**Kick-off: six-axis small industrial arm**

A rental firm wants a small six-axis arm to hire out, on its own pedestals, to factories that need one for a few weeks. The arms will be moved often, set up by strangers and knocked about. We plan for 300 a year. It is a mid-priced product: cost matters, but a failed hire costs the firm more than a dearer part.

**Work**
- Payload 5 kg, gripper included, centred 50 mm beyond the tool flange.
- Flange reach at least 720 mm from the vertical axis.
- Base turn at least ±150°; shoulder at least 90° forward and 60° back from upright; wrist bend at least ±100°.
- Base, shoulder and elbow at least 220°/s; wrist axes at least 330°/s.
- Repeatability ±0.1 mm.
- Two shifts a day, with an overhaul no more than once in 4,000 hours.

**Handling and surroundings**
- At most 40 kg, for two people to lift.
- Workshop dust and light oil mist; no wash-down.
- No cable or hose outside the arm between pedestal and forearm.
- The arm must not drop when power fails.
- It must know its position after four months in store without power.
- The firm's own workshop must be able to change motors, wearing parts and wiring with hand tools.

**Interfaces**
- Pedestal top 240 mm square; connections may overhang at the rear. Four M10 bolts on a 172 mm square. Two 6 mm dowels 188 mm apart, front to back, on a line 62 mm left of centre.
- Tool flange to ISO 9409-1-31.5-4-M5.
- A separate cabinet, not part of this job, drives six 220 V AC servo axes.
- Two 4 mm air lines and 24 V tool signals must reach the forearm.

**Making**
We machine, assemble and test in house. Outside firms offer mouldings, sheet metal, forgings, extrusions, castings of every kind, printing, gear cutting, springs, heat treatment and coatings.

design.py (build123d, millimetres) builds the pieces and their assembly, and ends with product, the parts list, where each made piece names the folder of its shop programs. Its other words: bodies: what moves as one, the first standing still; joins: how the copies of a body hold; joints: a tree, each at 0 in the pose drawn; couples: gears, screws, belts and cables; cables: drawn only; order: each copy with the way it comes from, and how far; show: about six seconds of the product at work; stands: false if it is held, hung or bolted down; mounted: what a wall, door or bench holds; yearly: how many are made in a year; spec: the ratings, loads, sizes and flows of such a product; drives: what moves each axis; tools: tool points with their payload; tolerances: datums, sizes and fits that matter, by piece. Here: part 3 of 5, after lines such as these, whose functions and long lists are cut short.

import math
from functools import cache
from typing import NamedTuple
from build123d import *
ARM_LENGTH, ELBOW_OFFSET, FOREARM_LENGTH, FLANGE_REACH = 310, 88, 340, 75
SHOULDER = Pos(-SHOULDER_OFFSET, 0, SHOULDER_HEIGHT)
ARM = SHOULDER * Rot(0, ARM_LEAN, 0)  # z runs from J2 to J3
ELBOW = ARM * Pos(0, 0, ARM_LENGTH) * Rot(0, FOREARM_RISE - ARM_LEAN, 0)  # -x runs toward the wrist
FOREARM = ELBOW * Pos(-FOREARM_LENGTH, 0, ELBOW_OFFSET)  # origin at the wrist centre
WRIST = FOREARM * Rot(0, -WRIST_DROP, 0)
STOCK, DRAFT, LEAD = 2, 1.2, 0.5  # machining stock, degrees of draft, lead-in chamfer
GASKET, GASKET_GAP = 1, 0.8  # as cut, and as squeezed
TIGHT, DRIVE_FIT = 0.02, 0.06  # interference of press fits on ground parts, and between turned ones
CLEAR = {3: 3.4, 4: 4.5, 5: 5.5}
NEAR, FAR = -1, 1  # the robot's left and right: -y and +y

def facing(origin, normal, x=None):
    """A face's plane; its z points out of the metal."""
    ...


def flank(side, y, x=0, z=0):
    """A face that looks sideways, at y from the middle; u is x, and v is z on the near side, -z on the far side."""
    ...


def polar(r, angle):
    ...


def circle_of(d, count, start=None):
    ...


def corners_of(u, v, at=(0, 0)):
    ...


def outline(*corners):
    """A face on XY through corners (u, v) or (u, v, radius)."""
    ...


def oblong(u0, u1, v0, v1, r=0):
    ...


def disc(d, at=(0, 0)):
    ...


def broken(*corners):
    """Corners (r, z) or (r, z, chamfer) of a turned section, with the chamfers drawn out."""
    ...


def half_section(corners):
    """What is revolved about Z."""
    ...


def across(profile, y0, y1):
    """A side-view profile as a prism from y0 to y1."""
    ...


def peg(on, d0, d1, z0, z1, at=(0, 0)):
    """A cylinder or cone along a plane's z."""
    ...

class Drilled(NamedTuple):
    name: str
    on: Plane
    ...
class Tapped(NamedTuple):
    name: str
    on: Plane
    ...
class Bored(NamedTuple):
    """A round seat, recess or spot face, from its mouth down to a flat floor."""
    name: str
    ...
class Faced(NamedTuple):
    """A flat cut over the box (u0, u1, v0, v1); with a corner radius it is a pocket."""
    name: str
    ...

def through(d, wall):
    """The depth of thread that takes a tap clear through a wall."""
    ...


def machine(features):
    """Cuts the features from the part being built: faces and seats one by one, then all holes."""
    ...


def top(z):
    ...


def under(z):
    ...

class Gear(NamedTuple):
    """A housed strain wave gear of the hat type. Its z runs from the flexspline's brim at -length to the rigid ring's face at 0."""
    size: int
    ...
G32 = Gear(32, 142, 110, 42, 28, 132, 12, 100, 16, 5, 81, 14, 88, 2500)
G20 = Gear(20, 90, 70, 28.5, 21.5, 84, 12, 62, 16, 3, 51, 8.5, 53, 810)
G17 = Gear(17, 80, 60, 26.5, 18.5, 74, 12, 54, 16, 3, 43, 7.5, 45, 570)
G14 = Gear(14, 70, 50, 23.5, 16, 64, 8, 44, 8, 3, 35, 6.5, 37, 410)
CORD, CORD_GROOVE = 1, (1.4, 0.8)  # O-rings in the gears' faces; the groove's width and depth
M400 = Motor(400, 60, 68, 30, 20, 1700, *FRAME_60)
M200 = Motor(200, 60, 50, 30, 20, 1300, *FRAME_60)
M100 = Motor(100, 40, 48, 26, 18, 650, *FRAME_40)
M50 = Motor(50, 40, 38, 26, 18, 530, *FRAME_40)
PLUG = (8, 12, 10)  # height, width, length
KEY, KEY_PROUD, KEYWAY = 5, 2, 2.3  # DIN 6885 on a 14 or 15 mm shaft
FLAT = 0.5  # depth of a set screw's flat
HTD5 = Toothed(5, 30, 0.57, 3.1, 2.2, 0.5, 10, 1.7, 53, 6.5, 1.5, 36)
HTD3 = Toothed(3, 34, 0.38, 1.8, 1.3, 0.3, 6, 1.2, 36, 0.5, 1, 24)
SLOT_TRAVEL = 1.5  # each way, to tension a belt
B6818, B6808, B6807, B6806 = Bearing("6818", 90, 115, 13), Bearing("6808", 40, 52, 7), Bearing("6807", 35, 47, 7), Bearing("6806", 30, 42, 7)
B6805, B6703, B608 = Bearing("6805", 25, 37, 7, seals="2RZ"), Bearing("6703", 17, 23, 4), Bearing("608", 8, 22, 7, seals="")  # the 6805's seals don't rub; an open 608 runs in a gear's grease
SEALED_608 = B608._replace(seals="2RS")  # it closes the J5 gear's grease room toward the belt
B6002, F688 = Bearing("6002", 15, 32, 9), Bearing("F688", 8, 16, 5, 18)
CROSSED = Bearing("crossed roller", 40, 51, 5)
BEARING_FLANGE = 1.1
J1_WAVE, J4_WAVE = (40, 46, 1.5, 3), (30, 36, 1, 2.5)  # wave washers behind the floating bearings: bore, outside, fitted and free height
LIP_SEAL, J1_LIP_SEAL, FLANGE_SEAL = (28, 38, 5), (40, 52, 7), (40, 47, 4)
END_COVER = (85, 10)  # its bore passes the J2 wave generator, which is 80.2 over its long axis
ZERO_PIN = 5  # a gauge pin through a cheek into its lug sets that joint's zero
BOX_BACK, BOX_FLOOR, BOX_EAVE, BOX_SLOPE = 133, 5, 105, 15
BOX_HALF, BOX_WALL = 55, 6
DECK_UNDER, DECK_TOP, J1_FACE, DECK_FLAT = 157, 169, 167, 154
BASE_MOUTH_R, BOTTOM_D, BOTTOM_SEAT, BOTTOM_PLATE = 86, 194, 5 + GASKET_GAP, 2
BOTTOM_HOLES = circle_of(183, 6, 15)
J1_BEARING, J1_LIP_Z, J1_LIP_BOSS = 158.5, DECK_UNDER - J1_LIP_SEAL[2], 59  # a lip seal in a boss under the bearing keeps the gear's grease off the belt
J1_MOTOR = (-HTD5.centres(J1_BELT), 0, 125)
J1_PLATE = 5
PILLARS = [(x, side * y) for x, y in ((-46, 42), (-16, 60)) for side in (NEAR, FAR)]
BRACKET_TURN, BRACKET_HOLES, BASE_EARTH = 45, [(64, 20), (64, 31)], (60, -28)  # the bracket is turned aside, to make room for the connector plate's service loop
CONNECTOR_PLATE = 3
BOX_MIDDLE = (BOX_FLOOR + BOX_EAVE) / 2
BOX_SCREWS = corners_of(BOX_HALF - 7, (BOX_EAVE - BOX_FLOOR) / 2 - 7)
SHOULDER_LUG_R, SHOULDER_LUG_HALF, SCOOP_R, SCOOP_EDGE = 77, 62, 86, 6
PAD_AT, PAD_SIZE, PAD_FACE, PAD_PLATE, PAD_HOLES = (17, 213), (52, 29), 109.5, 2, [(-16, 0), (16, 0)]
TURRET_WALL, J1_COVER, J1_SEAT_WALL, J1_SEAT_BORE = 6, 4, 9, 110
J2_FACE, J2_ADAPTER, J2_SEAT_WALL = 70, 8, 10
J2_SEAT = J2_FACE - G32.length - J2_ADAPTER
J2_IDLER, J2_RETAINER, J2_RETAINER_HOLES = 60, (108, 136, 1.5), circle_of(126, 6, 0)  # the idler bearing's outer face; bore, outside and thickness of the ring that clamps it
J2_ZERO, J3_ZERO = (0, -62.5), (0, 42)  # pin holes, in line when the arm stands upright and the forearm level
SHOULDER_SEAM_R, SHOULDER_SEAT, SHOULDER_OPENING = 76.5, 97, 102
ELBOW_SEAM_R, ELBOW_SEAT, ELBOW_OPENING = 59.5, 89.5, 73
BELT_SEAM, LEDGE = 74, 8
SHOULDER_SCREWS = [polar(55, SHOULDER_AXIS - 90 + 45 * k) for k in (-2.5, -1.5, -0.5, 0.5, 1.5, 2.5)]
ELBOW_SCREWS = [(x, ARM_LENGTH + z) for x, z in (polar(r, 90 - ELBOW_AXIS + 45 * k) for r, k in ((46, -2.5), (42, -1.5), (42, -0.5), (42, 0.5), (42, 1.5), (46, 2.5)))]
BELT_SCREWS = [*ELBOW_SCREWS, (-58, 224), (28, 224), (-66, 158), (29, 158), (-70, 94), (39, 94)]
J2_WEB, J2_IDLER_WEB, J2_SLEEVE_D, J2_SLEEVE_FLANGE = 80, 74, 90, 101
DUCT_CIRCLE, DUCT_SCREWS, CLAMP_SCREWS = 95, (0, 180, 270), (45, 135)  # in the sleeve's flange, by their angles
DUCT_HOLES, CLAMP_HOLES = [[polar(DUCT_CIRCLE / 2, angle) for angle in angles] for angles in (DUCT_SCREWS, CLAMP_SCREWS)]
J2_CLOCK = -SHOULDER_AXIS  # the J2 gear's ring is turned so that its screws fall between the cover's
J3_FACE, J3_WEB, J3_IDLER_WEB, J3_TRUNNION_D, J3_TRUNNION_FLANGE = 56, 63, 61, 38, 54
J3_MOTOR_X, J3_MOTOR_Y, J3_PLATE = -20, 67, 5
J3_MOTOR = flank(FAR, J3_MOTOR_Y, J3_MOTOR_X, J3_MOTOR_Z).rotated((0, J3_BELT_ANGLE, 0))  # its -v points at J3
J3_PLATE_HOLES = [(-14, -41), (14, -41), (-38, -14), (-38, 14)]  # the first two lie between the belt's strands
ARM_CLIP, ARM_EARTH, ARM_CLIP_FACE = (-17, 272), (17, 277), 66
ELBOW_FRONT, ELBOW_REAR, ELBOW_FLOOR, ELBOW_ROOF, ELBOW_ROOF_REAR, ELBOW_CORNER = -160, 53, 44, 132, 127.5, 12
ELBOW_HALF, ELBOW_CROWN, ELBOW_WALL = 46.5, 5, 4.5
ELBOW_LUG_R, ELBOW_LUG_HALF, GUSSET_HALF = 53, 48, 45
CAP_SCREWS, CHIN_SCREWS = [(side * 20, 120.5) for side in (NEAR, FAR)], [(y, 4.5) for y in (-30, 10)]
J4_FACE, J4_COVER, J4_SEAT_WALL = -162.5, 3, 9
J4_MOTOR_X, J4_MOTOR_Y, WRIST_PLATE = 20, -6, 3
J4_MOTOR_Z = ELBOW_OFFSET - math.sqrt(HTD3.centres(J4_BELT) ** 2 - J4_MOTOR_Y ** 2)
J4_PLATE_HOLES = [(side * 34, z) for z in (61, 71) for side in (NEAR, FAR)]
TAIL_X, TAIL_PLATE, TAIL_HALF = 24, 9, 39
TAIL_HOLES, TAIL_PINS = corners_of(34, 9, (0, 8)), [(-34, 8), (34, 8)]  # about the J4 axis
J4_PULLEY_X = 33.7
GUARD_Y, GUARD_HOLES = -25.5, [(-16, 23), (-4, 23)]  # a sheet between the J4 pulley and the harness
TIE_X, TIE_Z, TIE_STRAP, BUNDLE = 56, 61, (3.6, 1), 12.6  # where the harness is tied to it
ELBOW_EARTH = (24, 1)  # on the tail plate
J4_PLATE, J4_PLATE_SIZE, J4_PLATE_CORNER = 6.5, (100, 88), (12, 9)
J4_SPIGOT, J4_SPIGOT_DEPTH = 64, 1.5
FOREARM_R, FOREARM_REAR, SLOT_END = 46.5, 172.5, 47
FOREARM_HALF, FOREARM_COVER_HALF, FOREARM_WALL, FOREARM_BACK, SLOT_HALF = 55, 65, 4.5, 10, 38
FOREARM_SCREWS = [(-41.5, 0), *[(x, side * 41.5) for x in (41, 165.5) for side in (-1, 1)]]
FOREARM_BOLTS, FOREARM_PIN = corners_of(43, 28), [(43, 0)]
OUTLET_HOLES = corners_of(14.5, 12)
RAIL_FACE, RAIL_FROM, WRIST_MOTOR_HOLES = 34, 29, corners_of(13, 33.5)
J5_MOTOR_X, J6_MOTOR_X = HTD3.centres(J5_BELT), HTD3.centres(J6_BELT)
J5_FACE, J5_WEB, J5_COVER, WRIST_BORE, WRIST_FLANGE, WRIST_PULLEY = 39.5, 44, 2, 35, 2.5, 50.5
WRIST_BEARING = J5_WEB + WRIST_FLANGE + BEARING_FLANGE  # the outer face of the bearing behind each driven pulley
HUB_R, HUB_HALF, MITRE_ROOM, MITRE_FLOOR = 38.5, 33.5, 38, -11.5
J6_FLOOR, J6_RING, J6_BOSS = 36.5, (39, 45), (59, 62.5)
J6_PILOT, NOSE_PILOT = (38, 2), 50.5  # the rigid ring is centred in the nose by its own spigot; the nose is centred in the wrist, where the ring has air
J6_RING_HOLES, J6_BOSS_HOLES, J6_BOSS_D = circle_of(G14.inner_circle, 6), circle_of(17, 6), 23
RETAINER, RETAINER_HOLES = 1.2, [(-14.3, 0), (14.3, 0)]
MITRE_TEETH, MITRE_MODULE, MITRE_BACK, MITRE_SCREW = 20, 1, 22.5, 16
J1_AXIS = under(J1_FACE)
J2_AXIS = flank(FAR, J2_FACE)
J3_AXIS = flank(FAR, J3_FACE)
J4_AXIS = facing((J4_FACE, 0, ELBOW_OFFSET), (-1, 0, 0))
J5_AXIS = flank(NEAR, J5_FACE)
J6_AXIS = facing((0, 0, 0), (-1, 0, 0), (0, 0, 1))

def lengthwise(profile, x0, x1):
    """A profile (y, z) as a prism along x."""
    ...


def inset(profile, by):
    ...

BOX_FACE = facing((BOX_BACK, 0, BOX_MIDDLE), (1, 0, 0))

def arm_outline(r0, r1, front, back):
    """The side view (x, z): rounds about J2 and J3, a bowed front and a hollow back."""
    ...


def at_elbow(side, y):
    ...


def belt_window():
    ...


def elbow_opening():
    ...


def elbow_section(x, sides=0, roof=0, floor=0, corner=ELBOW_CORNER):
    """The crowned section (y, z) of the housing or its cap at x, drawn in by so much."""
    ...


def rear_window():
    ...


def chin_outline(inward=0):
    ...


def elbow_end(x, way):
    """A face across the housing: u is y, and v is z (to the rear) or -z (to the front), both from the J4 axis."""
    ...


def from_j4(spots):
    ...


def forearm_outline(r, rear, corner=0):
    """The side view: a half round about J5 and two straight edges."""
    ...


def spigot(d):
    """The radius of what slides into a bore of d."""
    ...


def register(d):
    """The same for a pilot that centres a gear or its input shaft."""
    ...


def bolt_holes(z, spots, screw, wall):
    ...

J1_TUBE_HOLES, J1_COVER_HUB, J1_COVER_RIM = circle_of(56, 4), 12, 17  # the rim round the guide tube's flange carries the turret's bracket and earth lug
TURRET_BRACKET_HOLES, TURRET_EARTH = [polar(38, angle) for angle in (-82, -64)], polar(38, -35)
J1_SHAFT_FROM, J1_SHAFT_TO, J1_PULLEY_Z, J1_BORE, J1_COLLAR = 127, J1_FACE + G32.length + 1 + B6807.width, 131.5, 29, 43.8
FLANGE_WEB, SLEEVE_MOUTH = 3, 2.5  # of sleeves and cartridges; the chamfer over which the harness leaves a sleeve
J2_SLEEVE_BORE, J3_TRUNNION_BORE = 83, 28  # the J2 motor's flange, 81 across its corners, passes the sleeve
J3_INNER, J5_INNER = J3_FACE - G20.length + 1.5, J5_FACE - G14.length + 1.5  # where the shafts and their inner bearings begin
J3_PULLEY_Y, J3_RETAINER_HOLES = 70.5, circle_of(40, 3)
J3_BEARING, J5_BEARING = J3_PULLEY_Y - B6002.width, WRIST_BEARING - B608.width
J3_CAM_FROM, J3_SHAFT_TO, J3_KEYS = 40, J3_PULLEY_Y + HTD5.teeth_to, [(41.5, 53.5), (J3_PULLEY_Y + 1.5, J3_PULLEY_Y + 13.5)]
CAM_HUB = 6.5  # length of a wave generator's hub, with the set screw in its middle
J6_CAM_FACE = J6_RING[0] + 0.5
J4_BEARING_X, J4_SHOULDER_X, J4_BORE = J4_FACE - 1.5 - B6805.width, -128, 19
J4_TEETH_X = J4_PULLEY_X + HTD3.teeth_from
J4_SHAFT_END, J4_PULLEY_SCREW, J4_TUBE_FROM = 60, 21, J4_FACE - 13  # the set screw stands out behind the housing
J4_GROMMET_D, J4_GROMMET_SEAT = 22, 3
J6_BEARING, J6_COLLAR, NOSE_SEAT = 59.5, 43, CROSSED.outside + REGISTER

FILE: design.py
# ================================================================ milled plates
J4_RIM = (-J4_SPIGOT_DEPTH, J4_PLATE - J4_SPIGOT_DEPTH)  # z from the gear's face
J4_BOSSES = [(2 * spigot(J4_SPIGOT), J4_RIM[1] + 3), (44, J4_FACE - J4_TUBE_FROM + J4_GROMMET_SEAT)]  # diameter, top


def j4_plate_outline():
    (u, v), (a, b) = [size / 2 for size in J4_PLATE_SIZE], J4_PLATE_CORNER
    return outline(*[(su * x, sv * y, 2) for su, sv in ((1, 1), (-1, 1), (-1, -1), (1, -1)) for x, y in [(u, v - b), (u - a, v)][::su * sv]])


J4_PLATE_CUTS = [
    Bored("gear spigot", under(J4_RIM[0]), G17.inner, J4_SPIGOT_DEPTH, 0, True),
    Bored("bearing", under(0), B6805.sliding_housing, J4_FACE - J4_BEARING_X, 0, True),
    Bored("inner ring's room", under(J4_FACE - J4_BEARING_X), 31, 0.5),
    Bored("guide tube", under(J4_FACE - J4_BEARING_X + 0.5), B6703.bore, 4.5, 0, True),
    Bored("grommet", top(J4_BOSSES[1][1]), J4_GROMMET_D, J4_GROMMET_SEAT, 0, True),
    Drilled("ring screws", under(0), G17.inner_holes, CLEAR[3], J4_BOSSES[0][1] + 0.5),
    Tapped("forearm", under(J4_RIM[0]), FOREARM_BOLTS, 5, through(5, J4_PLATE)),
    Drilled("dowel", under(J4_RIM[0]), FOREARM_PIN, 4, J4_PLATE + 1, True),
]


def make_j4_plate():
    with BuildPart() as plate:
        extrude(Plane.XY.offset(J4_RIM[0]) * j4_plate_outline(), J4_PLATE)
        for d, z in J4_BOSSES:
            revolve(half_section(broken((0, 0), (d / 2, 0), (d / 2, z, LEAD), (0, z))), Axis.Z)
        machine(J4_PLATE_CUTS)
    return plate.part


def tail_plate_outline():
    half = [(14, -22, 10), (24, -5.5, 7), (TAIL_HALF, -5.5, 4), (TAIL_HALF, 23, 4)]
    return outline(*half, *[(-u, v, r) for u, v, r in half[::-1]])


TAIL_PLATE_CUTS = [
    Bored("bearing", under(0), B6805.sliding_housing, B6805.width + J4_WAVE[2], 0, True),
    Bored("shaft passage", under(B6805.width + J4_WAVE[2]), 31, TAIL_PLATE - B6805.width),
    Tapped("earth", top(TAIL_PLATE), [ELBOW_EARTH], 4, through(4, TAIL_PLATE)),
    Drilled("screws", under(0), [(u, -v) for u, v in TAIL_HOLES], CLEAR[4], TAIL_PLATE + 0.5),
    Drilled("dowel", under(0), [(u, -v) for u, v in TAIL_PINS[:1]], 4, TAIL_PLATE + 1, True),
    *[Faced("dowel slot", top(TAIL_PLATE + 0.2).rotated((180, 0, 0)), (u - 2.5, u + 2.5, -v - 2, 2 - v), TAIL_PLATE + 0.2, 2) for u, v in TAIL_PINS[1:]],  # takes up the pins' distance
]


def make_j4_tail_plate():
    with BuildPart() as plate:
        extrude(tail_plate_outline(), TAIL_PLATE)
        machine(TAIL_PLATE_CUTS)
    return plate.part


# ================================================================ laser-cut plates and gaskets
class Sheet(NamedTuple):
    face: Face
    thickness: float
    tapped: list = []  # (spots, thread)


def pierced(face, *openings):
    with BuildSketch() as flat:
        add(face)
        add([o for group in openings for o in group], mode=Mode.SUBTRACT)
    return flat.face()


def joined(*faces):
    with BuildSketch() as flat:
        add(faces)
    return flat.face()


def discs(d, spots):
    return [disc(d, at) for at in spots]


def slots(screw, spots, upright=False):
    r = CLEAR[screw] / 2
    a, b = (r, r + SLOT_TRAVEL) if upright else (r + SLOT_TRAVEL, r)
    return [oblong(u - a, u + a, v - b, v + b, r) for u, v in spots]


def motor_plate(edge, motor, at, thickness, ways):
    return Sheet(pierced(edge, [disc(motor.spigot + 0.3, at)], ways), thickness, [([(at[0] + u, at[1] + v) for u, v in motor.holes], motor.screw)])


def sheet(flat):
    with BuildPart() as part:
        extrude(flat.face, flat.thickness, (0, 0, 1))
        if flat.tapped:
            extrude([d for spots, thread in flat.tapped for d in discs(thread, spots)], flat.thickness, (0, 0, 1), mode=Mode.SUBTRACT)
    return part.part


def j1_motor_plate():
    half = [(-25, 24, 10), (-5, 44, 5), (-5, 73, 7), (-54, 52, 8), (-89, 31, 6)]
    return motor_plate(outline(*half, *[(u, -v, r) for u, v, r in half[::-1]]), M400, J1_MOTOR[:2], J1_PLATE, slots(5, PILLARS))


def j3_motor_plate():
    return motor_plate(outline((31, 31, 5), (31, -49, 6), (-30, -49, 6), (-44, -24, 6), (-44, 23, 6), (-33, 31, 5)), M200, (0, 0), J3_PLATE, slots(4, J3_PLATE_HOLES, True))

def j4_motor_plate():
    corners = ((-26.5, 18, 3), (3, 18, 3), (14, 28, 4), (14, 54, 3), (TAIL_HALF, 54, 5), (TAIL_HALF, 77, 5), (26, 77, 3), (18, 70.5, 3), (-18, 70.5, 3), (-26, 77, 3), (-TAIL_HALF, 77, 5), (-TAIL_HALF, 54, 5), (-26.5, 54, 3))
    plate = motor_plate(outline(*[(y, z - ELBOW_OFFSET, r) for y, z, r in corners]), M100, (J4_MOTOR_Y, J4_MOTOR_Z - ELBOW_OFFSET), WRIST_PLATE, slots(4, from_j4(J4_PLATE_HOLES), True))
    return plate._replace(tapped=[*plate.tapped, (from_j4(GUARD_HOLES), 3)])


def wrist_motor_plate():
    return motor_plate(oblong(-22, 22, -39, 39, 6), M100, (0, 0), WRIST_PLATE, slots(3, WRIST_MOTOR_HOLES))


def bottom_plate():
    return Sheet(pierced(disc(BOTTOM_D), discs(CLEAR[4], BOTTOM_HOLES)), BOTTOM_PLATE)


def oval_plate():
    u, v = [size / 2 for size in PAD_SIZE]
    return Sheet(pierced(oblong(-u, u, -v, v, v), discs(CLEAR[3], PAD_HOLES)), PAD_PLATE)


def bearing_retainer():
    return Sheet(pierced(outline((-18.5, -3, 2), (-7, -12, 6), (7, -12, 6), (18.5, -3, 2), (18.5, 3, 2), (7, 12, 6), (-7, 12, 6), (-18.5, 3, 2)), [disc(18)], discs(CLEAR[3], RETAINER_HOLES)), RETAINER)


def j2_bearing_retainer():
    bore, outside, thickness = J2_RETAINER
    return Sheet(pierced(disc(outside), [disc(bore), disc(ZERO_PIN + 1, J2_ZERO)], discs(CLEAR[3], J2_RETAINER_HOLES)), thickness)


def j3_bearing_retainer():
    return Sheet(pierced(disc(47), [disc(28)], discs(CLEAR[3], J3_RETAINER_HOLES)), RETAINER)


SOCKETS, SOCKET_D, SOCKET_HOLES = [(-23, -17), (23, -17)], 30, corners_of(15, 15)
AIR_UNIONS, UNION_THREAD, UNION_PITCH, EARTH_STUD = [(-35, 34), (-21, 34)], 8, 0.75, (-40, 14)
BOARD_AT, BOARD_SIZE, BOARD_HOLES, STANDOFF = (17, 20), (56, 32), corners_of(24, 12), 6


def connector_plate():
    edge = oblong(-BOX_HALF, BOX_HALF, BOX_FLOOR - BOX_MIDDLE - 1, BOX_EAVE - BOX_MIDDLE, 3)
    fixings = [(u + a, v + b) for u, v in SOCKETS for a, b in SOCKET_HOLES]
    return Sheet(pierced(edge, discs(CLEAR[4], [*BOX_SCREWS, EARTH_STUD]), discs(SOCKET_D + 0.4, SOCKETS), discs(CLEAR[3], fixings), discs(UNION_THREAD + 0.3, AIR_UNIONS)), CONNECTOR_PLATE,
                 [([(BOARD_AT[0] + u, BOARD_AT[1] + v) for u, v in BOARD_HOLES], 3)])


def gasket(edges, opening, spots, screw=3, lobe=0):
    """What lies inside all edges, less the opening, with a lobe round each screw where the rim is narrow."""
    with BuildSketch() as flat:
        add(edges[0])
        add(pierced(opening, discs(lobe, spots)) if lobe else opening, mode=Mode.SUBTRACT)
        for edge in edges[1:]:
            add(edge, mode=Mode.INTERSECT)
        add(discs(CLEAR[screw], spots), mode=Mode.SUBTRACT)
    return Sheet(flat.face(), GASKET)


def shoulder_gasket():
    return gasket([arm_outline(67.5, 52, 1300, 400), disc(2 * BELT_SEAM - 2)], disc(SHOULDER_OPENING), SHOULDER_SCREWS)


def elbow_gasket():
    return gasket([arm_outline(73, 48, 1000, 400), disc(2 * ELBOW_SEAM_R - 3, (0, ARM_LENGTH))], elbow_opening(), ELBOW_SCREWS)


def belt_gasket():
    return gasket([arm_outline(73, 48, 1000, 400), oblong(-100, 100, BELT_SEAM + 1, 400)], belt_window(), BELT_SCREWS)


def forearm_gasket():
    return gasket([forearm_outline(FOREARM_R - 0.5, FOREARM_REAR - 0.5, 2)], forearm_outline(FOREARM_R - FOREARM_WALL, FOREARM_REAR - 7, 2), FOREARM_SCREWS, lobe=8.5)


def cap_gasket():
    edge = joined(elbow_section(ELBOW_REAR, 0.5, 0.5, 0.5), chin_outline(0.5))
    opening = pierced(joined(elbow_section(ELBOW_REAR, ELBOW_WALL, ELBOW_WALL, ELBOW_WALL, 8), rear_window()), discs(12, CAP_SCREWS))
    return gasket([edge], opening, CAP_SCREWS + CHIN_SCREWS)


def connector_gasket():
    u, v = BOX_HALF, (BOX_EAVE - BOX_FLOOR) / 2
    return gasket([oblong(-u, u, -v, v, 3)], oblong(6 - u, u - 6, 6 - v, v - 6), BOX_SCREWS, 4, 12)


def bottom_gasket():
    return gasket([disc(BOTTOM_D)], disc(2 * BASE_MOUTH_R), BOTTOM_HOLES, 4)


def make_j1_motor_plate():
    return sheet(j1_motor_plate())


def make_j3_motor_plate():
    return sheet(j3_motor_plate())


def make_j4_motor_plate():
    return sheet(j4_motor_plate())


def make_wrist_motor_plate():
    return sheet(wrist_motor_plate())


def make_bottom_plate():
    return sheet(bottom_plate())


def make_bearing_retainer():
    return sheet(bearing_retainer())


def make_j2_bearing_retainer():
    return sheet(j2_bearing_retainer())


def make_j3_bearing_retainer():
    return sheet(j3_bearing_retainer())


def make_oval_plate():
    return sheet(oval_plate())


def make_connector_plate():
    return sheet(connector_plate())


def make_shoulder_gasket():
    return sheet(shoulder_gasket())


def make_elbow_gasket():
    return sheet(elbow_gasket())


def make_belt_gasket():
    return sheet(belt_gasket())


def make_forearm_gasket():
    return sheet(forearm_gasket())


def make_cap_gasket():
    return sheet(cap_gasket())


def make_bottom_gasket():
    return sheet(bottom_gasket())


def make_connector_gasket():
    return sheet(connector_gasket())


class Angle(NamedTuple):
    """A bracket for a harness clip. Its origin is on J1; its foot lies under z = 0, and its leg hangs from the foot's near edge."""
    x: tuple
    y: tuple
    drop: float
    holes: list
    screw: int
    clip: tuple  # x and z of the clip's screw


CLIP_WALL, ANGLE_SHEET, ANGLE_BEND = 1.5, 2, 2
BASE_CLIP, ARM_CLIP_SIZE = (16, 14), (18, 16)  # bore, and its distance from the screw; the first squeezes a bundle of 16.7, the arm clip only guides
BASE_BRACKET = Angle((55, 73), (BASE_CLIP[0] / 2 + CLIP_WALL, 37), 119, BRACKET_HOLES, 5, (61, -111))
TURRET_BRACKET = Angle((0, 24), (19, 43), 40, [(x, -y) for x, y in TURRET_BRACKET_HOLES], 4, (17, -32))


def angle_bracket(a):
    (y0, y1), t, r = a.y, ANGLE_SHEET, ANGLE_BEND
    with BuildPart() as bracket:
        add(lengthwise(outline((y0, -a.drop), (y0 + t, -a.drop), (y0 + t, -t, r), (y1, -t), (y1, 0), (y0, 0, r + t)), *a.x))
        fillet([e for e in bracket.edges() if abs(e.length - t) < 0.01 and e.geom_type == GeomType.LINE], 3)
        add([peg(top(0), CLEAR[a.screw], CLEAR[a.screw], -3, 1, at) for at in a.holes], mode=Mode.SUBTRACT)
        add(peg(flank(NEAR, 0, *a.clip), CLEAR[4], CLEAR[4], -y0 - 3, 0), mode=Mode.SUBTRACT)
    return bracket.part


def make_harness_bracket():  # it hangs under the deck
    return angle_bracket(BASE_BRACKET)


def make_turret_bracket():  # it stands on the J1 gear cover
    return angle_bracket(TURRET_BRACKET)


BRACKET_SHEET, BRACKET_BEND = 1.5, 1.5
GUARD_FOOT, GUARD_X = (18, 28, 2), J4_MOTOR_X + WRIST_PLATE  # the foot's lower and upper edge and its end, in the elbow housing's frame


def guard_wall():
    """The side view (x, z), from the bend on."""
    x, (low, _, _), slot = GUARD_X + BRACKET_SHEET + BRACKET_BEND, GUARD_FOOT, BUNDLE / 2 - 1.5
    edge = outline((x, low), (46, low, 3), (46, 50, 2), (TIE_X + 6, 50, 3), (TIE_X + 6, 72, 3), (34, 72, 3), (34, 64, 2), (x + 2, 64, 2), (x + 2, GUARD_FOOT[1]), (x, GUARD_FOOT[1]))
    return pierced(edge, [oblong(TIE_X - 2.5, TIE_X + 2.5, *sorted((TIE_Z + way * (slot + 1), TIE_Z + way * (slot + 3))), 0.5) for way in (-1, 1)])


def guard_foot():
    """The rear view (y, z), from the bend on."""
    (low, high, end), y = GUARD_FOOT, GUARD_Y + BRACKET_BEND
    return pierced(outline((y, low), (end, low, 3), (end, high, 3), (y, high)), discs(CLEAR[3], GUARD_HOLES))


def make_pulley_guard():
    t, r, (low, high, _) = BRACKET_SHEET, BRACKET_BEND, GUARD_FOOT
    with BuildPart() as guard:
        add([lengthwise(guard_foot(), GUARD_X, GUARD_X + t), across(guard_wall(), GUARD_Y - t, GUARD_Y)])
        with Locations((GUARD_X + t + r, GUARD_Y + r, 0)):
            add(Solid.revolve(half_section([(r, low), (r + t, low), (r + t, high), (r, high)]), 90, Axis.Z).rotate(Axis.Z, 180))
    return guard.part


# The leads have no jackets, as in all arms of this size: each is a lay of greased ETFE cores in a braid, and can twist core by core.
# 4 mm: four cores of 0.5 mm2 (1.3 across) and a brake pair of 0.14 (0.75). 3.5 mm: four of 0.2 (1.0) and that pair, or three screened pairs of 0.08 (0.65), or ten tool cores of 0.14.
# They fill 34% of the J1 guide tube and 44% of J4's. Their plugs are fitted after they are drawn in.
POWER, WRIST_POWER, SIGNAL = (4, "orange plastic"), (3.5, "orange plastic"), (3.5, "green plastic")
PAIR, AIR, EARTH = (2, "black plastic"), (4, "blue plastic"), (2.5, "yellow plastic")

# Across J2 they are laced side by side into a flat band, in this order from its near edge. It is coiled like a clock spring, between a liner in the turret and a drum that turns with the arm.
BAND = {"earth": EARTH, "air 2": AIR, "air 1": AIR, "tool": SIGNAL, "J6 encoder": SIGNAL, "J6 power": WRIST_POWER, "J5 encoder": SIGNAL, "J5 power": WRIST_POWER,
        "J4 encoder": SIGNAL, "J4 power": WRIST_POWER, "J3 encoder": SIGNAL, "J3 power": POWER}
BAND_WIDTH, BAND_FROM = sum(d for d, _ in BAND.values()), -41
DRUM_R, DUCT_FLOOR, DUCT_WALL, DUCT_ANGLE, DUCT_LENGTH, DUCT_EARS, RAMP_BLEND = 41.2, 35.4, 1.6, 36, 79, 2.4, 20  # z = 0 on the J2 sleeve's flange, +y up the arm
RAMP_FOOT = 90 - DUCT_ANGLE
CLAMP_LENGTH, GRIP = 25, 0.4  # how far the clamp squeezes each lead
LINER_R, LINER_GAP, LINER_FROM, LINER_WIDTH = SHOULDER_LUG_R - TURRET_WALL, (-25, 20), -47, 50  # the band comes in through its gap


def across_band(name):
    """From the band's near edge to the middle of a lead."""
    return sum(BAND[other][0] for other in list(BAND)[:list(BAND).index(name)]) + BAND[name][0] / 2


def duct_angle(across_by):
    return 90 + math.degrees((across_by - BAND_WIDTH / 2) / DUCT_FLOOR)


def sector(r0, r1, a0, a1):
    arc = lambda r, a, b: Edge.make_three_point_arc(polar(r, a), polar(r, (a + b) / 2), polar(r, b))
    return Face(Wire([Edge.make_line(polar(r0, a0), polar(r1, a0)), arc(r1, a0, a1), Edge.make_line(polar(r1, a1), polar(r0, a1)), arc(r0, a1, a0)]))


def drum_section(inward):
    """A round with a sunken channel up the arm, and a ramp that leads down into it."""
    rim, floor = DRUM_R - inward, DUCT_FLOOR - inward
    brow = Vector(*polar(rim, RAMP_FOOT - math.degrees(math.acos(floor / rim))))
    with BuildSketch() as drum:
        add(disc(2 * rim))
        add([sector(floor, rim + 1, RAMP_FOOT, 90 + DUCT_ANGLE + math.degrees(inward / floor)), Rot(0, 0, RAMP_FOOT) * oblong(floor, rim + 1, -rim, 0)], mode=Mode.SUBTRACT)
        fillet(drum.vertices().sort_by_distance(brow)[0], RAMP_BLEND - inward)
    return drum.face()


def ear(inside, start, end):
    return sector(inside, J2_SLEEVE_FLANGE / 2 + 0.5, start, end)


def make_j2_harness_duct():
    """A drum round the J2 motor, which turns with the arm: the band winds on it and never touches the motor, and its channel takes the leads out through the sleeve"""
    with BuildPart() as duct:
        with BuildSketch(Plane.XY.offset(DUCT_EARS)):
            add(drum_section(0))
            add(drum_section(DUCT_WALL), mode=Mode.SUBTRACT)
        extrude(amount=-DUCT_LENGTH - DUCT_EARS)
        extrude(Plane.XY.offset(DUCT_EARS) * sector(DUCT_FLOOR - 1, DRUM_R, RAMP_FOOT - 3, RAMP_FOOT), CLAMP_LENGTH + DUCT_EARS, (0, 0, -1))
        with BuildSketch():
            add([ear(DRUM_R - 1, angle - 7, angle + 7) for angle in DUCT_SCREWS])
            add(discs(CLEAR[3], DUCT_HOLES), mode=Mode.SUBTRACT)
        extrude(amount=DUCT_EARS)
    return duct.part


def make_j2_harness_clamp():
    """A wedge between the leads and the sleeve's bore, stepped to squeeze each on the duct's floor; its flared mouth keeps them off the steel"""
    bore, low = J2_SLEEVE_BORE / 2, DUCT_FLOOR + EARTH[0] - GRIP - 0.1
    back, lip = spigot(J2_SLEEVE_BORE), bore + 3
    with BuildPart() as clamp:
        with BuildSketch(Plane.XY.offset(DUCT_EARS)):
            add([sector(DUCT_FLOOR + d - GRIP, lip, *[duct_angle(across_band(name) + side * d / 2) for side in (NEAR, FAR)]) for name, (d, _) in BAND.items()])
        extrude(amount=-CLAMP_LENGTH - DUCT_EARS)
        revolve(half_section([(back - 1.5, -CLAMP_LENGTH), (back, -CLAMP_LENGTH), (back, -SLEEVE_MOUTH), (back + SLEEVE_MOUTH, 0), (lip + 1, 0), (lip + 1, DUCT_EARS), (bore + 0.8, DUCT_EARS), (low, -7.5), (low, 8 - CLAMP_LENGTH)]),
                Axis.Z, mode=Mode.INTERSECT)
        with BuildSketch():
            add([ear(bore + 1, *sorted((angle - way * 7, angle + way * 15))) for angle, way in zip(CLAMP_SCREWS, (1, -1))])
            add(discs(CLEAR[3], CLAMP_HOLES), mode=Mode.SUBTRACT)
        extrude(amount=DUCT_EARS)
    return clamp.part


def make_j2_harness_liner():
    """A slit hoop, sprung into the turret's barrel: the band unwinds against it and not against the casting"""
    with BuildPart() as liner:
        extrude(sector(LINER_R - DUCT_WALL, LINER_R, LINER_GAP[1], 360 + LINER_GAP[0]), LINER_WIDTH, (0, 0, 1))
        fillet(liner.edges().filter_by(Axis.Z), 0.6)
    return liner.part


BOARD, BOARD_PLUG = 1.6, (11, -11)


def make_battery_board():
    u, v = [size / 2 for size in BOARD_SIZE]
    with BuildPart() as board:
        extrude(pierced(oblong(-u, u, -v, v), discs(3.2, BOARD_HOLES)), BOARD)
    return board.part


# ================================================================ bought parts, drawn simply to their catalogue sizes
def round_part(*corners):
    with BuildPart() as part:
        revolve(half_section(broken(*corners)), Axis.Z)
    return part.part


def ring(bore, outside, z0, z1):
    return round_part((bore / 2, z0), (outside / 2, z0), (outside / 2, z1), (bore / 2, z1))


def hexagon(flats):
    return outline(*circle_of(flats / math.cos(math.pi / 6), 6, 0))


CAP_HEADS = {3: (5.5, 2.5), 4: (7, 3), 5: (8.5, 4), 6: (10, 5)}  # head, key
BUTTON_HEADS = {3: (5.7, 2), 4: (7.6, 2.5), 5: (9.5, 3)}


@cache
def screw(standard, d, length):
    """ISO 4762 cap screw, ISO 7380 button screw or ISO 4026 set screw."""
    shank = [(0, -length), (d / 2, -length, min(0.12 * d, 0.6)), (d / 2, 0)]
    if standard == "ISO4762":
        (head, key), high = CAP_HEADS[d], d
        section = [*shank, (head / 2, 0), (head / 2, high, d / 10), (0, high)]
    elif standard == "ISO7380":
        (head, key), high = BUTTON_HEADS[d], 0.55 * d
        section = [*shank, (head / 2, 0), (head / 2, 0.15 * high), (0.455 * head, 0.4 * high), (0.36 * head, 0.75 * high), (0.22 * head, high), (0, high)]
    else:
        key, high, section = d / 2, 0, [*shank, (0, 0)]
    with BuildPart() as part:
        revolve(half_section(broken(*section)), Axis.Z)
        extrude(Plane.XY.offset(high) * hexagon(key), -0.55 * (high or d), mode=Mode.SUBTRACT)
    return part.part


def make_nut():  # ISO 4032 M4
    with BuildPart() as nut:
        extrude(pierced(hexagon(7), [disc(4)]), 3.2)
    return nut.part


def make_dowel():  # ISO 2338 4 x 12
    return round_part((0, 0), (2, 0, 0.4), (2, 12, 0.4), (0, 12))


def make_key(high=KEY):  # DIN 6885 A, 5 wide and 12 long
    with BuildPart() as key:
        extrude(oblong(0, 12, -KEY / 2, KEY / 2, KEY / 2), high)
    return key.part


def make_end_cover():
    r, wide = END_COVER[0] / 2, END_COVER[1]
    return round_part((r - 2, 0), (r, 0, 0.5), (r, wide, 0.5), (0, wide), (0, wide - 2), (r - 2, wide - 2))


LUG = (0.8, 8, 14)  # thickness; where the barrel begins and ends


def make_earth_lug():
    """A ring terminal whose teeth bite the bare seat; two leads are crimped in its barrel, which points along x."""
    thick, start, end = LUG
    with BuildPart() as lug:
        extrude(pierced(outline((-4, -4, 4), (3, -4, 3), (6, -2), (start + 1, -2), (start + 1, 2), (6, 2), (3, 4, 3), (-4, 4, 4)), [disc(4.3)]), thick)
        add(peg(facing((0, 0, 2.3), (1, 0, 0)), 4.4, 4.4, start, end))
    return lug.part


def make_spacer(flats, d, length, stud):
    """A hexagon spacer: tapped at z = 0, with a stud beyond its length."""
    with BuildPart() as spacer:
        extrude(hexagon(flats), length)
        add(peg(Plane.XY, d, d, length, length + stud))
        add(peg(Plane.XY, d, d, 0, min(length - 1, 2 * d)), mode=Mode.SUBTRACT)
    return spacer.part


def raceway(b, play):
    """The groove in the inner ring, in which the balls hold the two rings together."""
    r, deep = b.land / 2 + play, (b.land - b.bore) / 6
    return [(r, b.width / 2 - deep), (r - deep, b.width / 2), (r, b.width / 2 + deep)]


@cache
def inner_ring(b):
    return round_part((b.bore / 2, 0, 0.3), (b.land / 2, 0), *raceway(b, 0), (b.land / 2, b.width), (b.bore / 2, b.width, 0.3))


@cache
def outer_ring(b):
    """With balls and shields; a flange, if any, lies at z = 0."""
    r, rim, w = b.outside / 2, (b.outside - b.land + b.bore) / 2, b.width
    back = [(b.flange / 2, 0), (b.flange / 2, BEARING_FLANGE), (r, BEARING_FLANGE)] if b.flange else [(r, 0, 0.3)]
    return round_part((b.land / 2 + 0.05, 0.3), (rim, 0.3), (rim, 0), *back, (r, w, 0.3), (rim, w), (rim, w - 0.3), (b.land / 2 + 0.05, w - 0.3), *raceway(b, 0.05)[::-1])


@cache
def o_ring(bore):
    with BuildPart() as seal:
        Torus((bore + CORD) / 2, CORD / 2)
    return seal.part


def seal_groove(bore, z, way):
    width, depth = CORD_GROOVE
    r = (bore + CORD) / 2
    return ring(2 * r - width, 2 * r + width, *sorted((z, z + way * depth)))


def race(g, play):
    """The crossed rollers' track between a gear's two rings, from the brim on."""
    r, z = g.inner / 2 + 1.5 - play, -g.length + g.height / 2 + 1
    return [(r, z - 1.5), (r + 1.5, z), (r, z + 1.5)]


@cache
def flexspline(g):
    """The flexible hat, with the output bearing's outer ring."""
    cup, seat, back, front = g.cup / 2, g.inner / 2 + 1.5, -g.length, g.height - g.length
    with BuildPart() as part:
        revolve(half_section(broken((cup - 0.7, -0.5), (cup - 0.7, back + 1), (seat - 3, back + 1), (seat - 3, back), (register(g.outer), back, 0.3), (register(g.outer), front, 0.3), (seat, front),
                                    *race(g, 0)[::-1], (seat, back + 2.2), (cup, back + 2.2), (cup, -0.5))), Axis.Z)
        add(seal_groove(g.brim_ring, back, 1), mode=Mode.SUBTRACT)
        machine([Drilled("", top(front), g.outer_holes, g.screw + 0.5, g.height + 1)])
    return part.part


@cache
def rigid_ring(g):
    """The circular spline, with the output bearing's inner ring."""
    cup, seat, back, front = g.cup / 2, g.inner / 2 + 1.45, 3 - g.length, g.height - g.length
    with BuildPart() as part:
        revolve(half_section(broken((cup + 0.05, 0), (cup + 0.05, -g.cam - 1), (cup + 1.5, -g.cam - 1), (cup + 1.5, back), (seat, back), *race(g, 0.05), (seat, front), (register(g.inner), front), (register(g.inner), 0, LEAD))), Axis.Z)
        add(seal_groove(g.face_ring, 0, -1), mode=Mode.SUBTRACT)
        add([peg(Plane.XY, g.screw, g.screw, -10, 0, at) for at in g.inner_holes], mode=Mode.SUBTRACT)
    return part.part


class Cam(NamedTuple):
    """A wave generator in its gear's frame: the hub points to the brim, the collar the other way."""
    gear: Gear
    bore: float
    hub: float
    hub_to: float
    collar: float = 0
    collar_to: float = 0
    fixing: str = "press"

    @property
    def screw_z(self):
        return self.hub_to + CAM_HUB / 2

    @property
    def floats(self):
        """On a solid shaft the cam rides on an Oldham coupling, and centres itself in the gear; on a hollow one it is rigid."""
        return self.fixing != "press"


J1_CAM = Cam(G32, B6807.bore - TIGHT, 38.8, -G32.length - 1)
J2_CAM = Cam(G32, M400.shaft, LIP_SEAL[0], -G32.length - 3, fixing="end screw")
J2_SHAFT_END, CAM_WEB = J2_SEAT + M400.shaft_length - J2_FACE, 3
J3_CAM = Cam(G20, B6002.bore, 28, J3_CAM_FROM - J3_FACE, 22, J3_BEARING - J3_FACE, "key")
J4_CAM = Cam(G17, B6805.bore - TIGHT, LIP_SEAL[0], J4_FACE - J4_SHOULDER_X, 28.6, 1.5)
J5_CAM = Cam(G14, F688.bore, 18, -0.5 - G14.cam - CAM_HUB, 11, J5_BEARING - J5_FACE, "flat")
J6_CAM = Cam(G14, F688.bore, 18, -0.5 - G14.cam - CAM_HUB, 11, J6_CAM_FACE - J6_FLOOR, "flat")


def wave_generator(c):
    """The elliptical cam in its thin ball bearing, drawn round."""
    r, back = c.gear.cup / 2 - 0.75, -0.5 - c.gear.cam
    collar = [(c.collar / 2, -0.5), (c.collar / 2, c.collar_to), (c.bore / 2, c.collar_to)] if c.collar else [(c.bore / 2, -0.5)]
    with BuildPart() as part:
        revolve(half_section(broken((c.bore / 2, c.hub_to), (c.hub / 2, c.hub_to, 0.3), (c.hub / 2, back), (r, back, 0.3), (r, -0.5, 0.3), *collar)), Axis.Z)
        add([ring(2 * r - 7, 2 * r - 2.4, z, z + 1) for z in (back, -1.5)], mode=Mode.SUBTRACT)
        if c.floats:  # the gap between the coupling and the cam
            add([ring(c.hub + 3, c.hub + 4, z, z + c.gear.cam / 3) for z in (back, -0.5 - c.gear.cam / 3)], mode=Mode.SUBTRACT)
        if c.fixing in ("key", "end screw"):
            extrude(Plane.XY.offset(c.hub_to) * oblong(0, c.bore / 2 + KEYWAY, -KEY / 2, KEY / 2), 50, mode=Mode.SUBTRACT)
        if c.fixing == "end screw":
            add(ring(CLEAR[5], c.hub, J2_SHAFT_END, J2_SHAFT_END + CAM_WEB))
        if c.fixing in ("key", "flat"):
            add(peg(facing((0, 0, c.screw_z), (1, 0, 0)), 3, 3, 0, c.hub), mode=Mode.SUBTRACT)
    return part.part


def make_j6_flexspline():
    cup, (back, face) = G14.cup / 2, J6_BOSS
    with BuildPart() as part:
        revolve(half_section([(cup - 0.7, J6_CAM_FACE), (cup, J6_CAM_FACE), (cup, back + 1.1), (J6_BOSS_D / 2, back + 1.1), (J6_BOSS_D / 2, face), (5.5, face), (5.5, back), (12, back), (12, back + 0.4), (cup - 0.7, back + 0.4)]), Axis.Z)
        machine([bolt_holes(face, J6_BOSS_HOLES, 4, face - back)])
    return part.part


def make_j6_rigid_ring():
    with BuildPart() as part:
        (back, face), bore, pilot = J6_RING, G14.cup / 2 + 0.05, register(J6_PILOT[0])
        revolve(half_section(broken((bore, back), (G14.inner / 2, back), (G14.inner / 2, face), (pilot, face), (pilot, face + J6_PILOT[1], 0.3), (bore, face + J6_PILOT[1]))), Axis.Z)
        machine([bolt_holes(J6_RING[1], J6_RING_HOLES, 3, J6_RING[1] - J6_RING[0])])
    return part.part


def make_mitre_gear():
    """A stock gear, sold cut and hardened, with its apex at the origin"""
    pitch, s = MITRE_MODULE * MITRE_TEETH / 2, math.sqrt(0.5)
    inner = 0.7  # the teeth's small end, as a share of the cone
    flank_of = [(-1.45, 1.0), (-0.6, 0.88), (0, 0.72), (0.5, 0.53), (0.95, 0.3)]  # height over the pitch cone, half thickness
    big = [Vector(pitch + h * s, way * t, pitch - h * s) for way, run in ((1, flank_of), (-1, flank_of[::-1])) for h, t in run]
    tooth = Solid.make_loft([Wire.make_polygon(big), Wire.make_polygon([p * inner for p in big])], True)
    root = (pitch - 1.25 * s, pitch + 1.25 * s)
    with BuildPart() as gear:
        revolve(half_section(broken((4, 8.2), (5.7, 8.2), (root[0] * inner, root[1] * inner), root, (8, 12), (8, 20, 0.4), (5.25, 20), (5.25, MITRE_BACK), (4, MITRE_BACK))), Axis.Z)
        with PolarLocations(0, MITRE_TEETH):
            add(tooth)
        add(peg(facing((0, 0, MITRE_SCREW), (1, 0, 0)), 3, 3, 0, 9), mode=Mode.SUBTRACT)
    return gear.part


def motor_octagon(m):
    return outline(*[(*at, 2) for at in circle_of(m.frame / math.cos(math.pi / 8), 8)])


def plug_z(m, which):
    return {"power": -m.flange - 16, "brake": -m.stator - m.brake / 2, "encoder": -m.length + m.encoder / 2}[which]


def plug_x(m, which):
    """The middle of a plug, out from the motor's axis."""
    return m.frame / 2 + PLUG[0] / 2 - (m.frame / 15 if which == "encoder" else 0)


def motor_plug(m, which):
    high, wide, long = PLUG
    x, z = plug_x(m, which), plug_z(m, which)
    return Solid.extrude(Plane.XY.offset(z - long / 2) * oblong(x - high / 2 - 2, x + high / 2, -wide / 2, wide / 2, 1.5), (0, 0, long))


SHAFT_THREAD = 12  # M5, in the end of a 14 mm shaft


def rotor_size(m):
    """Radius of the magnets, and where they begin and end."""
    return 0.275 * m.frame, -m.stator + m.frame / 6, -m.flange - m.frame / 6


@cache
def stator(m):
    r, z0, z1 = rotor_size(m)
    with BuildPart() as part:
        extrude(oblong(-m.frame / 2, m.frame / 2, -m.frame / 2, m.frame / 2, m.frame / 12), -m.flange)
        extrude(motor_octagon(m), -m.stator)
        add([peg(Plane.XY, m.spigot, m.spigot, 0, m.frame / 20), motor_plug(m, "power")])
        add([peg(Plane.XY, m.shaft + 0.05, m.shaft + 0.05, -m.stator, 5), peg(Plane.XY, 2 * r + 0.8, 2 * r + 0.8, z0 - 0.1, z1 + 0.1)], mode=Mode.SUBTRACT)
        machine([Drilled("", top(0), m.holes, CLEAR[m.screw], m.flange + 0.1)])
    return part.part


@cache
def rotor(m):
    r, z0, z1 = rotor_size(m)
    s, tail = m.shaft / 2, 6 - m.length
    with BuildPart() as part:
        revolve(half_section(broken((0, tail), (s, tail), (s, z0), (r, z0), (r, z1), (s, z1), (s, m.shaft_length, LEAD), (0, m.shaft_length))), Axis.Z)
        if m.frame == 60:
            extrude(facing((s - 3, 0, 0), (1, 0, 0), (0, 0, 1)) * oblong(4, 26, -KEY / 2, KEY / 2, KEY / 2), 3 + KEY_PROUD)
            add(peg(top(m.shaft_length), 5, 5, -SHAFT_THREAD, 0), mode=Mode.SUBTRACT)
        else:
            extrude(Plane.XY.offset(12) * oblong(s - FLAT, s + 1, -s, s), m.shaft_length, mode=Mode.SUBTRACT)
    return part.part


@cache
def brake(m):
    with BuildPart() as part:
        extrude(Plane.XY.offset(-m.stator) * pierced(motor_octagon(m), [disc(m.shaft + 0.4)]), m.brake, (0, 0, -1))
        add(motor_plug(m, "brake"))
    return part.part


@cache
def encoder(m):
    r, front = m.frame * 13 / 30, m.encoder - m.length
    with BuildPart() as part:
        revolve(half_section(broken((0, -m.length), (r, -m.length, 2), (r, front), (m.shaft / 2 + 0.2, front), (m.shaft / 2 + 0.2, 5 - m.length), (0, 5 - m.length))), Axis.Z)
        add(motor_plug(m, "encoder"))
    return part.part


def make_belt(t, length):
    """Round two pulleys at x = 0 and x = their distance; the teeth are drawn on the free runs."""
    span, r = t.centres(length), t.outside / 2
    loop = lambda radius: oblong(-radius, span + radius, -radius, radius, radius)
    free = math.sqrt(2 * r * t.depth) + t.pitch
    teeth = [disc(t.groove - 0.05, (free + k * t.pitch, way * (r - t.depth / 2 + t.groove / 2 - 0.9))) for way in (-1, 1) for k in range(int((span - 2 * free) / t.pitch) + 1)]
    with BuildPart() as belt:
        with BuildSketch():
            add(loop(r + t.back))
            add(pierced(loop(r), teeth), mode=Mode.SUBTRACT)
        extrude(amount=t.width)
    return belt.part


def make_clip(bore, offset):
    """A rubber-lined P-clip: its tab lies on z = 0 and the harness runs along y."""
    r = bore / 2 + CLIP_WALL
    with BuildPart() as clip:
        add(across(disc(2 * r, (offset, r)), -5, 5))
        extrude(outline((-5, -5, 4), (offset, -5), (offset, 5), (-5, 5, 4)), 2)
        add([across(disc(bore, (offset, r)), -6, 6), peg(Plane.XY, CLEAR[4], CLEAR[4], -1, 3)], mode=Mode.SUBTRACT)
    return clip.part


SOCKET_BACK, SOCKET_KEYS = 20, {"Motor socket": 90, "Encoder socket": 150}  # the keys' angles differ, so that the two plugs can't be swapped


def make_panel_socket(key):
    """A round push-pull socket, screwed on from behind the plate, z = 0."""
    with BuildPart() as socket:
        extrude(pierced(oblong(-19, 19, -19, 19, 4), discs(3, SOCKET_HOLES)), 3, (0, 0, -1))
        revolve(half_section(broken((0, -SOCKET_BACK), (14, -SOCKET_BACK, 1), (14, -3), (SOCKET_D / 2, -3), (SOCKET_D / 2, 6.5, 0.5), (13, 6.5), (13, -5), (0, -5))), Axis.Z)
        add([peg(Plane.XY, 1.6, 1.6, -5, 3, at) for d, n in ((7, 6), (14, 13), (21, 21)) for at in circle_of(d, n)])
        for angle in (270, key):
            extrude(Rot(0, 0, angle) * Pos(0, 0, -5) * oblong(12, 13.5, -1, 1), 10, (0, 0, 1))
    return socket.part


def make_air_union():
    with BuildPart() as union:
        extrude(hexagon(10), 5)
        revolve(half_section(broken((0, -12), (UNION_THREAD / 2, -12, 0.5), (UNION_THREAD / 2, 5), (4.5, 5), (4.5, 9.5), (5.5, 9.5), (5.5, 11, 0.4), (0, 11))), Axis.Z)
        add(peg(Plane.XY, 4, 4, -13, 12), mode=Mode.SUBTRACT)
    return union.part


def make_union_nut():
    with BuildPart() as nut:
        extrude(pierced(hexagon(10), [disc(UNION_THREAD)]), 3)
    return nut.part


def make_j4_grommet():
    bore = BUNDLE - 1.1  # it squeezes the bundle
    return round_part((bore / 2, 0, 0.5), (J4_GROMMET_D / 2 + 0.1, 0, 0.3), (J4_GROMMET_D / 2 + 0.1, 5, 0.5), (bore / 2, 5, 1))


def make_cable_tie():
    """Through the pulley guard's two slots and round the harness."""
    (wide, thick), r, y = TIE_STRAP, BUNDLE / 2, GUARD_Y - BRACKET_SHEET - BUNDLE
    loop = outline((GUARD_Y, TIE_Z - r), (GUARD_Y, TIE_Z + r), (y, TIE_Z + r, r - 0.1), (y, TIE_Z - r, r - 0.1))
    with BuildPart() as tie:
        with BuildSketch(Plane.YZ.offset(TIE_X)):
            add([inset(loop, -thick), oblong(y + r - 2.5, y + r + 2.5, TIE_Z + r, TIE_Z + r + 3.5)])
            add(loop, mode=Mode.SUBTRACT)
        extrude(amount=wide / 2, both=True)
    return tie.part


def make_air_elbow():
    """Screwed up into its port, z = 0; the tube comes from +x."""
    with BuildPart() as elbow:
        add([peg(Plane.XY, 5, 5, 0, 4), peg(Plane.XY, 8, 8, -12, 0), peg(facing((0, 0, -8), (1, 0, 0)), 7.6, 7.6, 0, 12)])
        add([peg(Plane.XY, 2.5, 2.5, -9, 5), peg(facing((0, 0, -8), (1, 0, 0)), 4, 4, 0, 13)], mode=Mode.SUBTRACT)
    return elbow.part


def make_tool_outlet():
    """A twelve-pole socket under its knurled dust cap."""
    with BuildPart() as outlet:
        extrude(pierced(oblong(-18.5, 18.5, -16, 16, 4), discs(CLEAR[3], OUTLET_HOLES)), 2.5)
        revolve(half_section(broken((0, -8), (7.8, -8, 1), (7.8, 0), (13, 0), (13, 6), (15, 7), (15, 12.5, 0.6), (0, 12.5))), Axis.Z)
        add([peg(Plane.XY, 1.4, 1.4, 7.5, 15, at) for at in circle_of(30.6, 24)], mode=Mode.SUBTRACT)
    return outlet.part

def make_tie_mount():
    with BuildPart() as mount:
        extrude(oblong(-12.5, 12.5, -12.5, 12.5, 1.5), 1.5)
        loft([Plane.XY.offset(z) * oblong(-half, half, -half, half) for z, half in ((1.5, 11), (5.5, 5))])
        add([Solid.make_box(*size, Plane((-size[0] / 2, -size[1] / 2, 2.5))) for size in ((30, 5, 1.8), (5, 30, 1.8))], mode=Mode.SUBTRACT)
    return mount.part


def make_buffer():
    with BuildPart() as pad:
        extrude(oblong(-5, 5, -20, 20, 2), 3)
    return pad.part


CELL_AT, CELL, HOLDER_PINS = (0, 4.5), (14.5, 25), 29  # half-AA lithium cell


def make_cell_holder():
    d, length = CELL
    with BuildPart() as holder:
        extrude(oblong(-length / 2 - 4, length / 2 + 4, -d / 2 - 0.8, d / 2 + 0.8, 1), 11)
        add([peg(facing((0, 0, 1 + d / 2), (1, 0, 0)), d, d, -length / 2, length / 2), Solid.make_box(length, d - 0.8, 9, Plane((-length / 2, 0.4 - d / 2, 1 + d / 2)))], mode=Mode.SUBTRACT)
    return holder.part


def make_cell():
    d, length = CELL
    return round_part((0, -length / 2), (d / 2, -length / 2, 0.4), (d / 2, length / 2 - 1, 0.4), (2.2, length / 2 - 1), (2.2, length / 2), (0, length / 2))


# ================================================================ where everything sits
WORLD = Location()


def on(frame, plane, z=0, turn=0):
    """A place on a link's plane, so far out of it and turned about its normal."""
    return frame * plane.location * Pos(0, 0, z) * Rot(0, 0, turn)


def spread(place, spots):
    return [place * Pos(u, v, 0) for u, v in spots]


def behind(place, z=0):
    """The same place, so far along its z and looking the other way."""
    return place * Pos(0, 0, z) * Rot(180, 0, 0)


def radial(place, z, r):
    return on(place, facing((r, 0, z), (1, 0, 0)))


# The gears: the frame of the rigid ring, and that of the flexspline
J1_RING = J1_HAT = on(WORLD, J1_AXIS)
J2_RING, J2_HAT = on(ARM, J2_AXIS, turn=J2_CLOCK), on(SHOULDER, J2_AXIS)
J3_RING, J3_HAT = on(ARM, at_elbow(FAR, J3_FACE)), on(ELBOW, J3_AXIS)
J4_RING = J4_HAT = on(ELBOW, J4_AXIS)
J5_RING, J5_HAT = on(FOREARM, J5_AXIS), on(WRIST, J5_AXIS)
J6_LINE = on(WRIST, J6_AXIS)
HOUSED = {"J1": (G32, J1_RING, J1_HAT), "J2": (G32, J2_RING, J2_HAT), "J3": (G20, J3_RING, J3_HAT), "J4": (G17, J4_RING, J4_HAT), "J5": (G14, J5_RING, J5_HAT)}

# The shafts, each with its key or flat on its own +x
J1_LINE = WORLD
J3_LINE = on(ARM, at_elbow(FAR, 0))
J4_LINE = on(ELBOW, elbow_end(0, 1))
J5_LINE = on(FOREARM, flank(NEAR, 0))
CROSS_LINE = on(WRIST, flank(FAR, 0), turn=180 / MITRE_TEETH)
PINION_LINE = J6_LINE * Rot(0, 0, 90)
J6_CAM_AT = behind(PINION_LINE, J6_CAM_FACE)

# The motors' plates, and the motors turned so that their plugs face the harness
PLATE_AT = {"J1": Pos(0, 0, J1_MOTOR[2]), "J3": on(ARM, J3_MOTOR), "J4": on(ELBOW, elbow_end(J4_MOTOR_X, 1)),
            "J5": on(FOREARM, flank(NEAR, RAIL_FACE, J5_MOTOR_X)), "J6": on(FOREARM, flank(FAR, RAIL_FACE, J6_MOTOR_X))}
MOTORS = {"J1": (M400, Pos(*J1_MOTOR) * Rot(0, 0, -90)), "J2": (M400, on(SHOULDER, flank(FAR, J2_SEAT), turn=90)), "J3": (M200, PLATE_AT["J3"]),
          "J4": (M100, PLATE_AT["J4"] * Pos(J4_MOTOR_Y, J4_MOTOR_Z - ELBOW_OFFSET, 0) * Rot(0, 0, -90)), "J5": (M100, PLATE_AT["J5"] * Rot(0, 0, -90)), "J6": (M50, PLATE_AT["J6"] * Rot(0, 0, 90))}
J2_CAM_AT = J2_HAT * Rot(0, 0, 90)
J1_MOTOR_PULLEY = 3.5


def on_motor(joint, z):
    return MOTORS[joint][1] * Pos(0, 0, z)


PULLEYS = {HTD5: {"J1 motor": on_motor("J1", J1_MOTOR_PULLEY), "J3 motor": on_motor("J3", J3_PULLEY_Y - J3_MOTOR_Y)},
           HTD3: {"J4 motor": on_motor("J4", J4_PULLEY_X - J4_MOTOR_X), "J5 motor": on_motor("J5", WRIST_PULLEY - RAIL_FACE), "J6 motor": on_motor("J6", WRIST_PULLEY - RAIL_FACE)}}
INPUT_PULLEYS = {"J3 input": ("J3 input pulley-1", HTD5, J3_LINE * Pos(0, 0, J3_PULLEY_Y)), "J5 input": ("Wrist input pulley-1", HTD3, J5_LINE * Pos(0, 0, WRIST_PULLEY)),
                 "J6 cross": ("Wrist input pulley-2", HTD3, CROSS_LINE * Pos(0, 0, WRIST_PULLEY))}
J1_PULLEY_AT, J4_PULLEY_AT = Pos(0, 0, J1_PULLEY_Z), J4_LINE * Pos(0, 0, J4_TEETH_X)


def belt_at(joint, t, line, play=0.5):
    """From the motor's pulley toward the driven shaft."""
    pulley = PULLEYS[t][f"{joint} motor"]
    toward = (pulley.inverse() * line).position
    return pulley * Rot(0, 0, math.degrees(math.atan2(toward.Y, toward.X))) * Pos(0, 0, t.teeth_from + play)


class Seat(NamedTuple):
    """A bearing's place; for each ring, its body and the piece that it is pressed on or in. A ring with no piece slides in its seat, so that no force of fitting goes through the balls."""
    at: Location
    inner: tuple
    outer: tuple


SEATS = {
    B6808: [Seat(on(WORLD, top(J1_BEARING)), ("J1 input", "J1 hollow shaft-1"), ("base", None))],
    B6807: [Seat(on(WORLD, top(J1_SHAFT_TO - B6807.width)), ("J1 input", "J1 hollow shaft-1"), ("turret", None)),
            Seat(on(ELBOW, flank(NEAR, ELBOW_LUG_HALF - B6807.width)), ("upper arm", None), ("elbow", "Elbow housing-1"))],
    B6818: [Seat(on(SHOULDER, flank(NEAR, J2_IDLER - B6818.width)), ("upper arm", None), ("turret", "Turret-1"))],
    B6002: [Seat(J3_LINE * Pos(0, 0, J3_BEARING), ("J3 input", "J3 input shaft-1"), ("upper arm", "J3 cartridge-1"))],
    B6805: [Seat(J4_LINE * Pos(0, 0, J4_BEARING_X), ("J4 input", "J4 hollow shaft-1"), ("forearm", None)),
            Seat(J4_LINE * Pos(0, 0, TAIL_X), ("J4 input", "J4 hollow shaft-1"), ("elbow", None))],
    B6703: [Seat(J4_LINE * Pos(0, 0, J4_SHAFT_END), ("forearm", None), ("J4 input", "J4 hollow pulley-1"))],
    F688: [Seat(at, ("J6 cross", "J6 cross shaft-1"), ("forearm", None)) for at in (CROSS_LINE * Pos(0, 0, MITRE_BACK), behind(CROSS_LINE, WRIST_BEARING))],
    B6806: [Seat(on(WRIST, flank(FAR, HUB_HALF - B6806.width)), ("forearm", None), ("wrist", "Wrist body-1"))],
    B608: [*[Seat(J6_LINE * Pos(0, 0, J6_FLOOR - k * B608.width), ("J6 input", "J6 pinion shaft-1"), ("wrist", "Wrist body-1")) for k in (2, 1)],
           Seat(J3_LINE * Pos(0, 0, J3_INNER), ("J3 input", "J3 input shaft-1"), ("elbow", None)),
           Seat(J5_LINE * Pos(0, 0, J5_INNER), ("J5 input", "J5 input shaft-1"), ("wrist", None))],
    SEALED_608: [Seat(J5_LINE * Pos(0, 0, J5_BEARING), ("J5 input", "J5 input shaft-1"), ("forearm", "J5 cartridge-1"))],
    CROSSED: [Seat(J6_LINE * Pos(0, 0, J6_BEARING), ("flange", None), ("wrist", None))],
}

PANEL = on(WORLD, BOX_FACE, GASKET_GAP)  # the connector plate's back
BOARD_PLACE = behind(PANEL * Pos(*BOARD_AT, 0), -STANDOFF)
HOLDER_AT = BOARD_PLACE * Pos(*CELL_AT, BOARD)
J1_COVER_AT = Pos(0, 0, J1_FACE + G32.length)
BRACKET_AT, TURRET_BRACKET_AT = Pos(0, 0, DECK_UNDER) * Rot(0, 0, BRACKET_TURN), behind(J1_COVER_AT, J1_COVER_RIM)
BASE_CLIP_AT = on(BRACKET_AT, flank(NEAR, -BASE_BRACKET.y[0], *BASE_BRACKET.clip), turn=-90)
TURRET_CLIP_AT = on(TURRET_BRACKET_AT, flank(NEAR, -TURRET_BRACKET.y[0], *TURRET_BRACKET.clip), turn=180)
J2_RETAINER_AT = on(SHOULDER, flank(NEAR, J2_IDLER))
RETAINERS = {"wrist": J6_LINE * Pos(0, 0, J6_FLOOR), "forearm": J5_LINE * Pos(0, 0, WRIST_BEARING)}
ARM_CLIP_AT = on(ARM, flank(NEAR, ARM_CLIP_FACE, *ARM_CLIP))
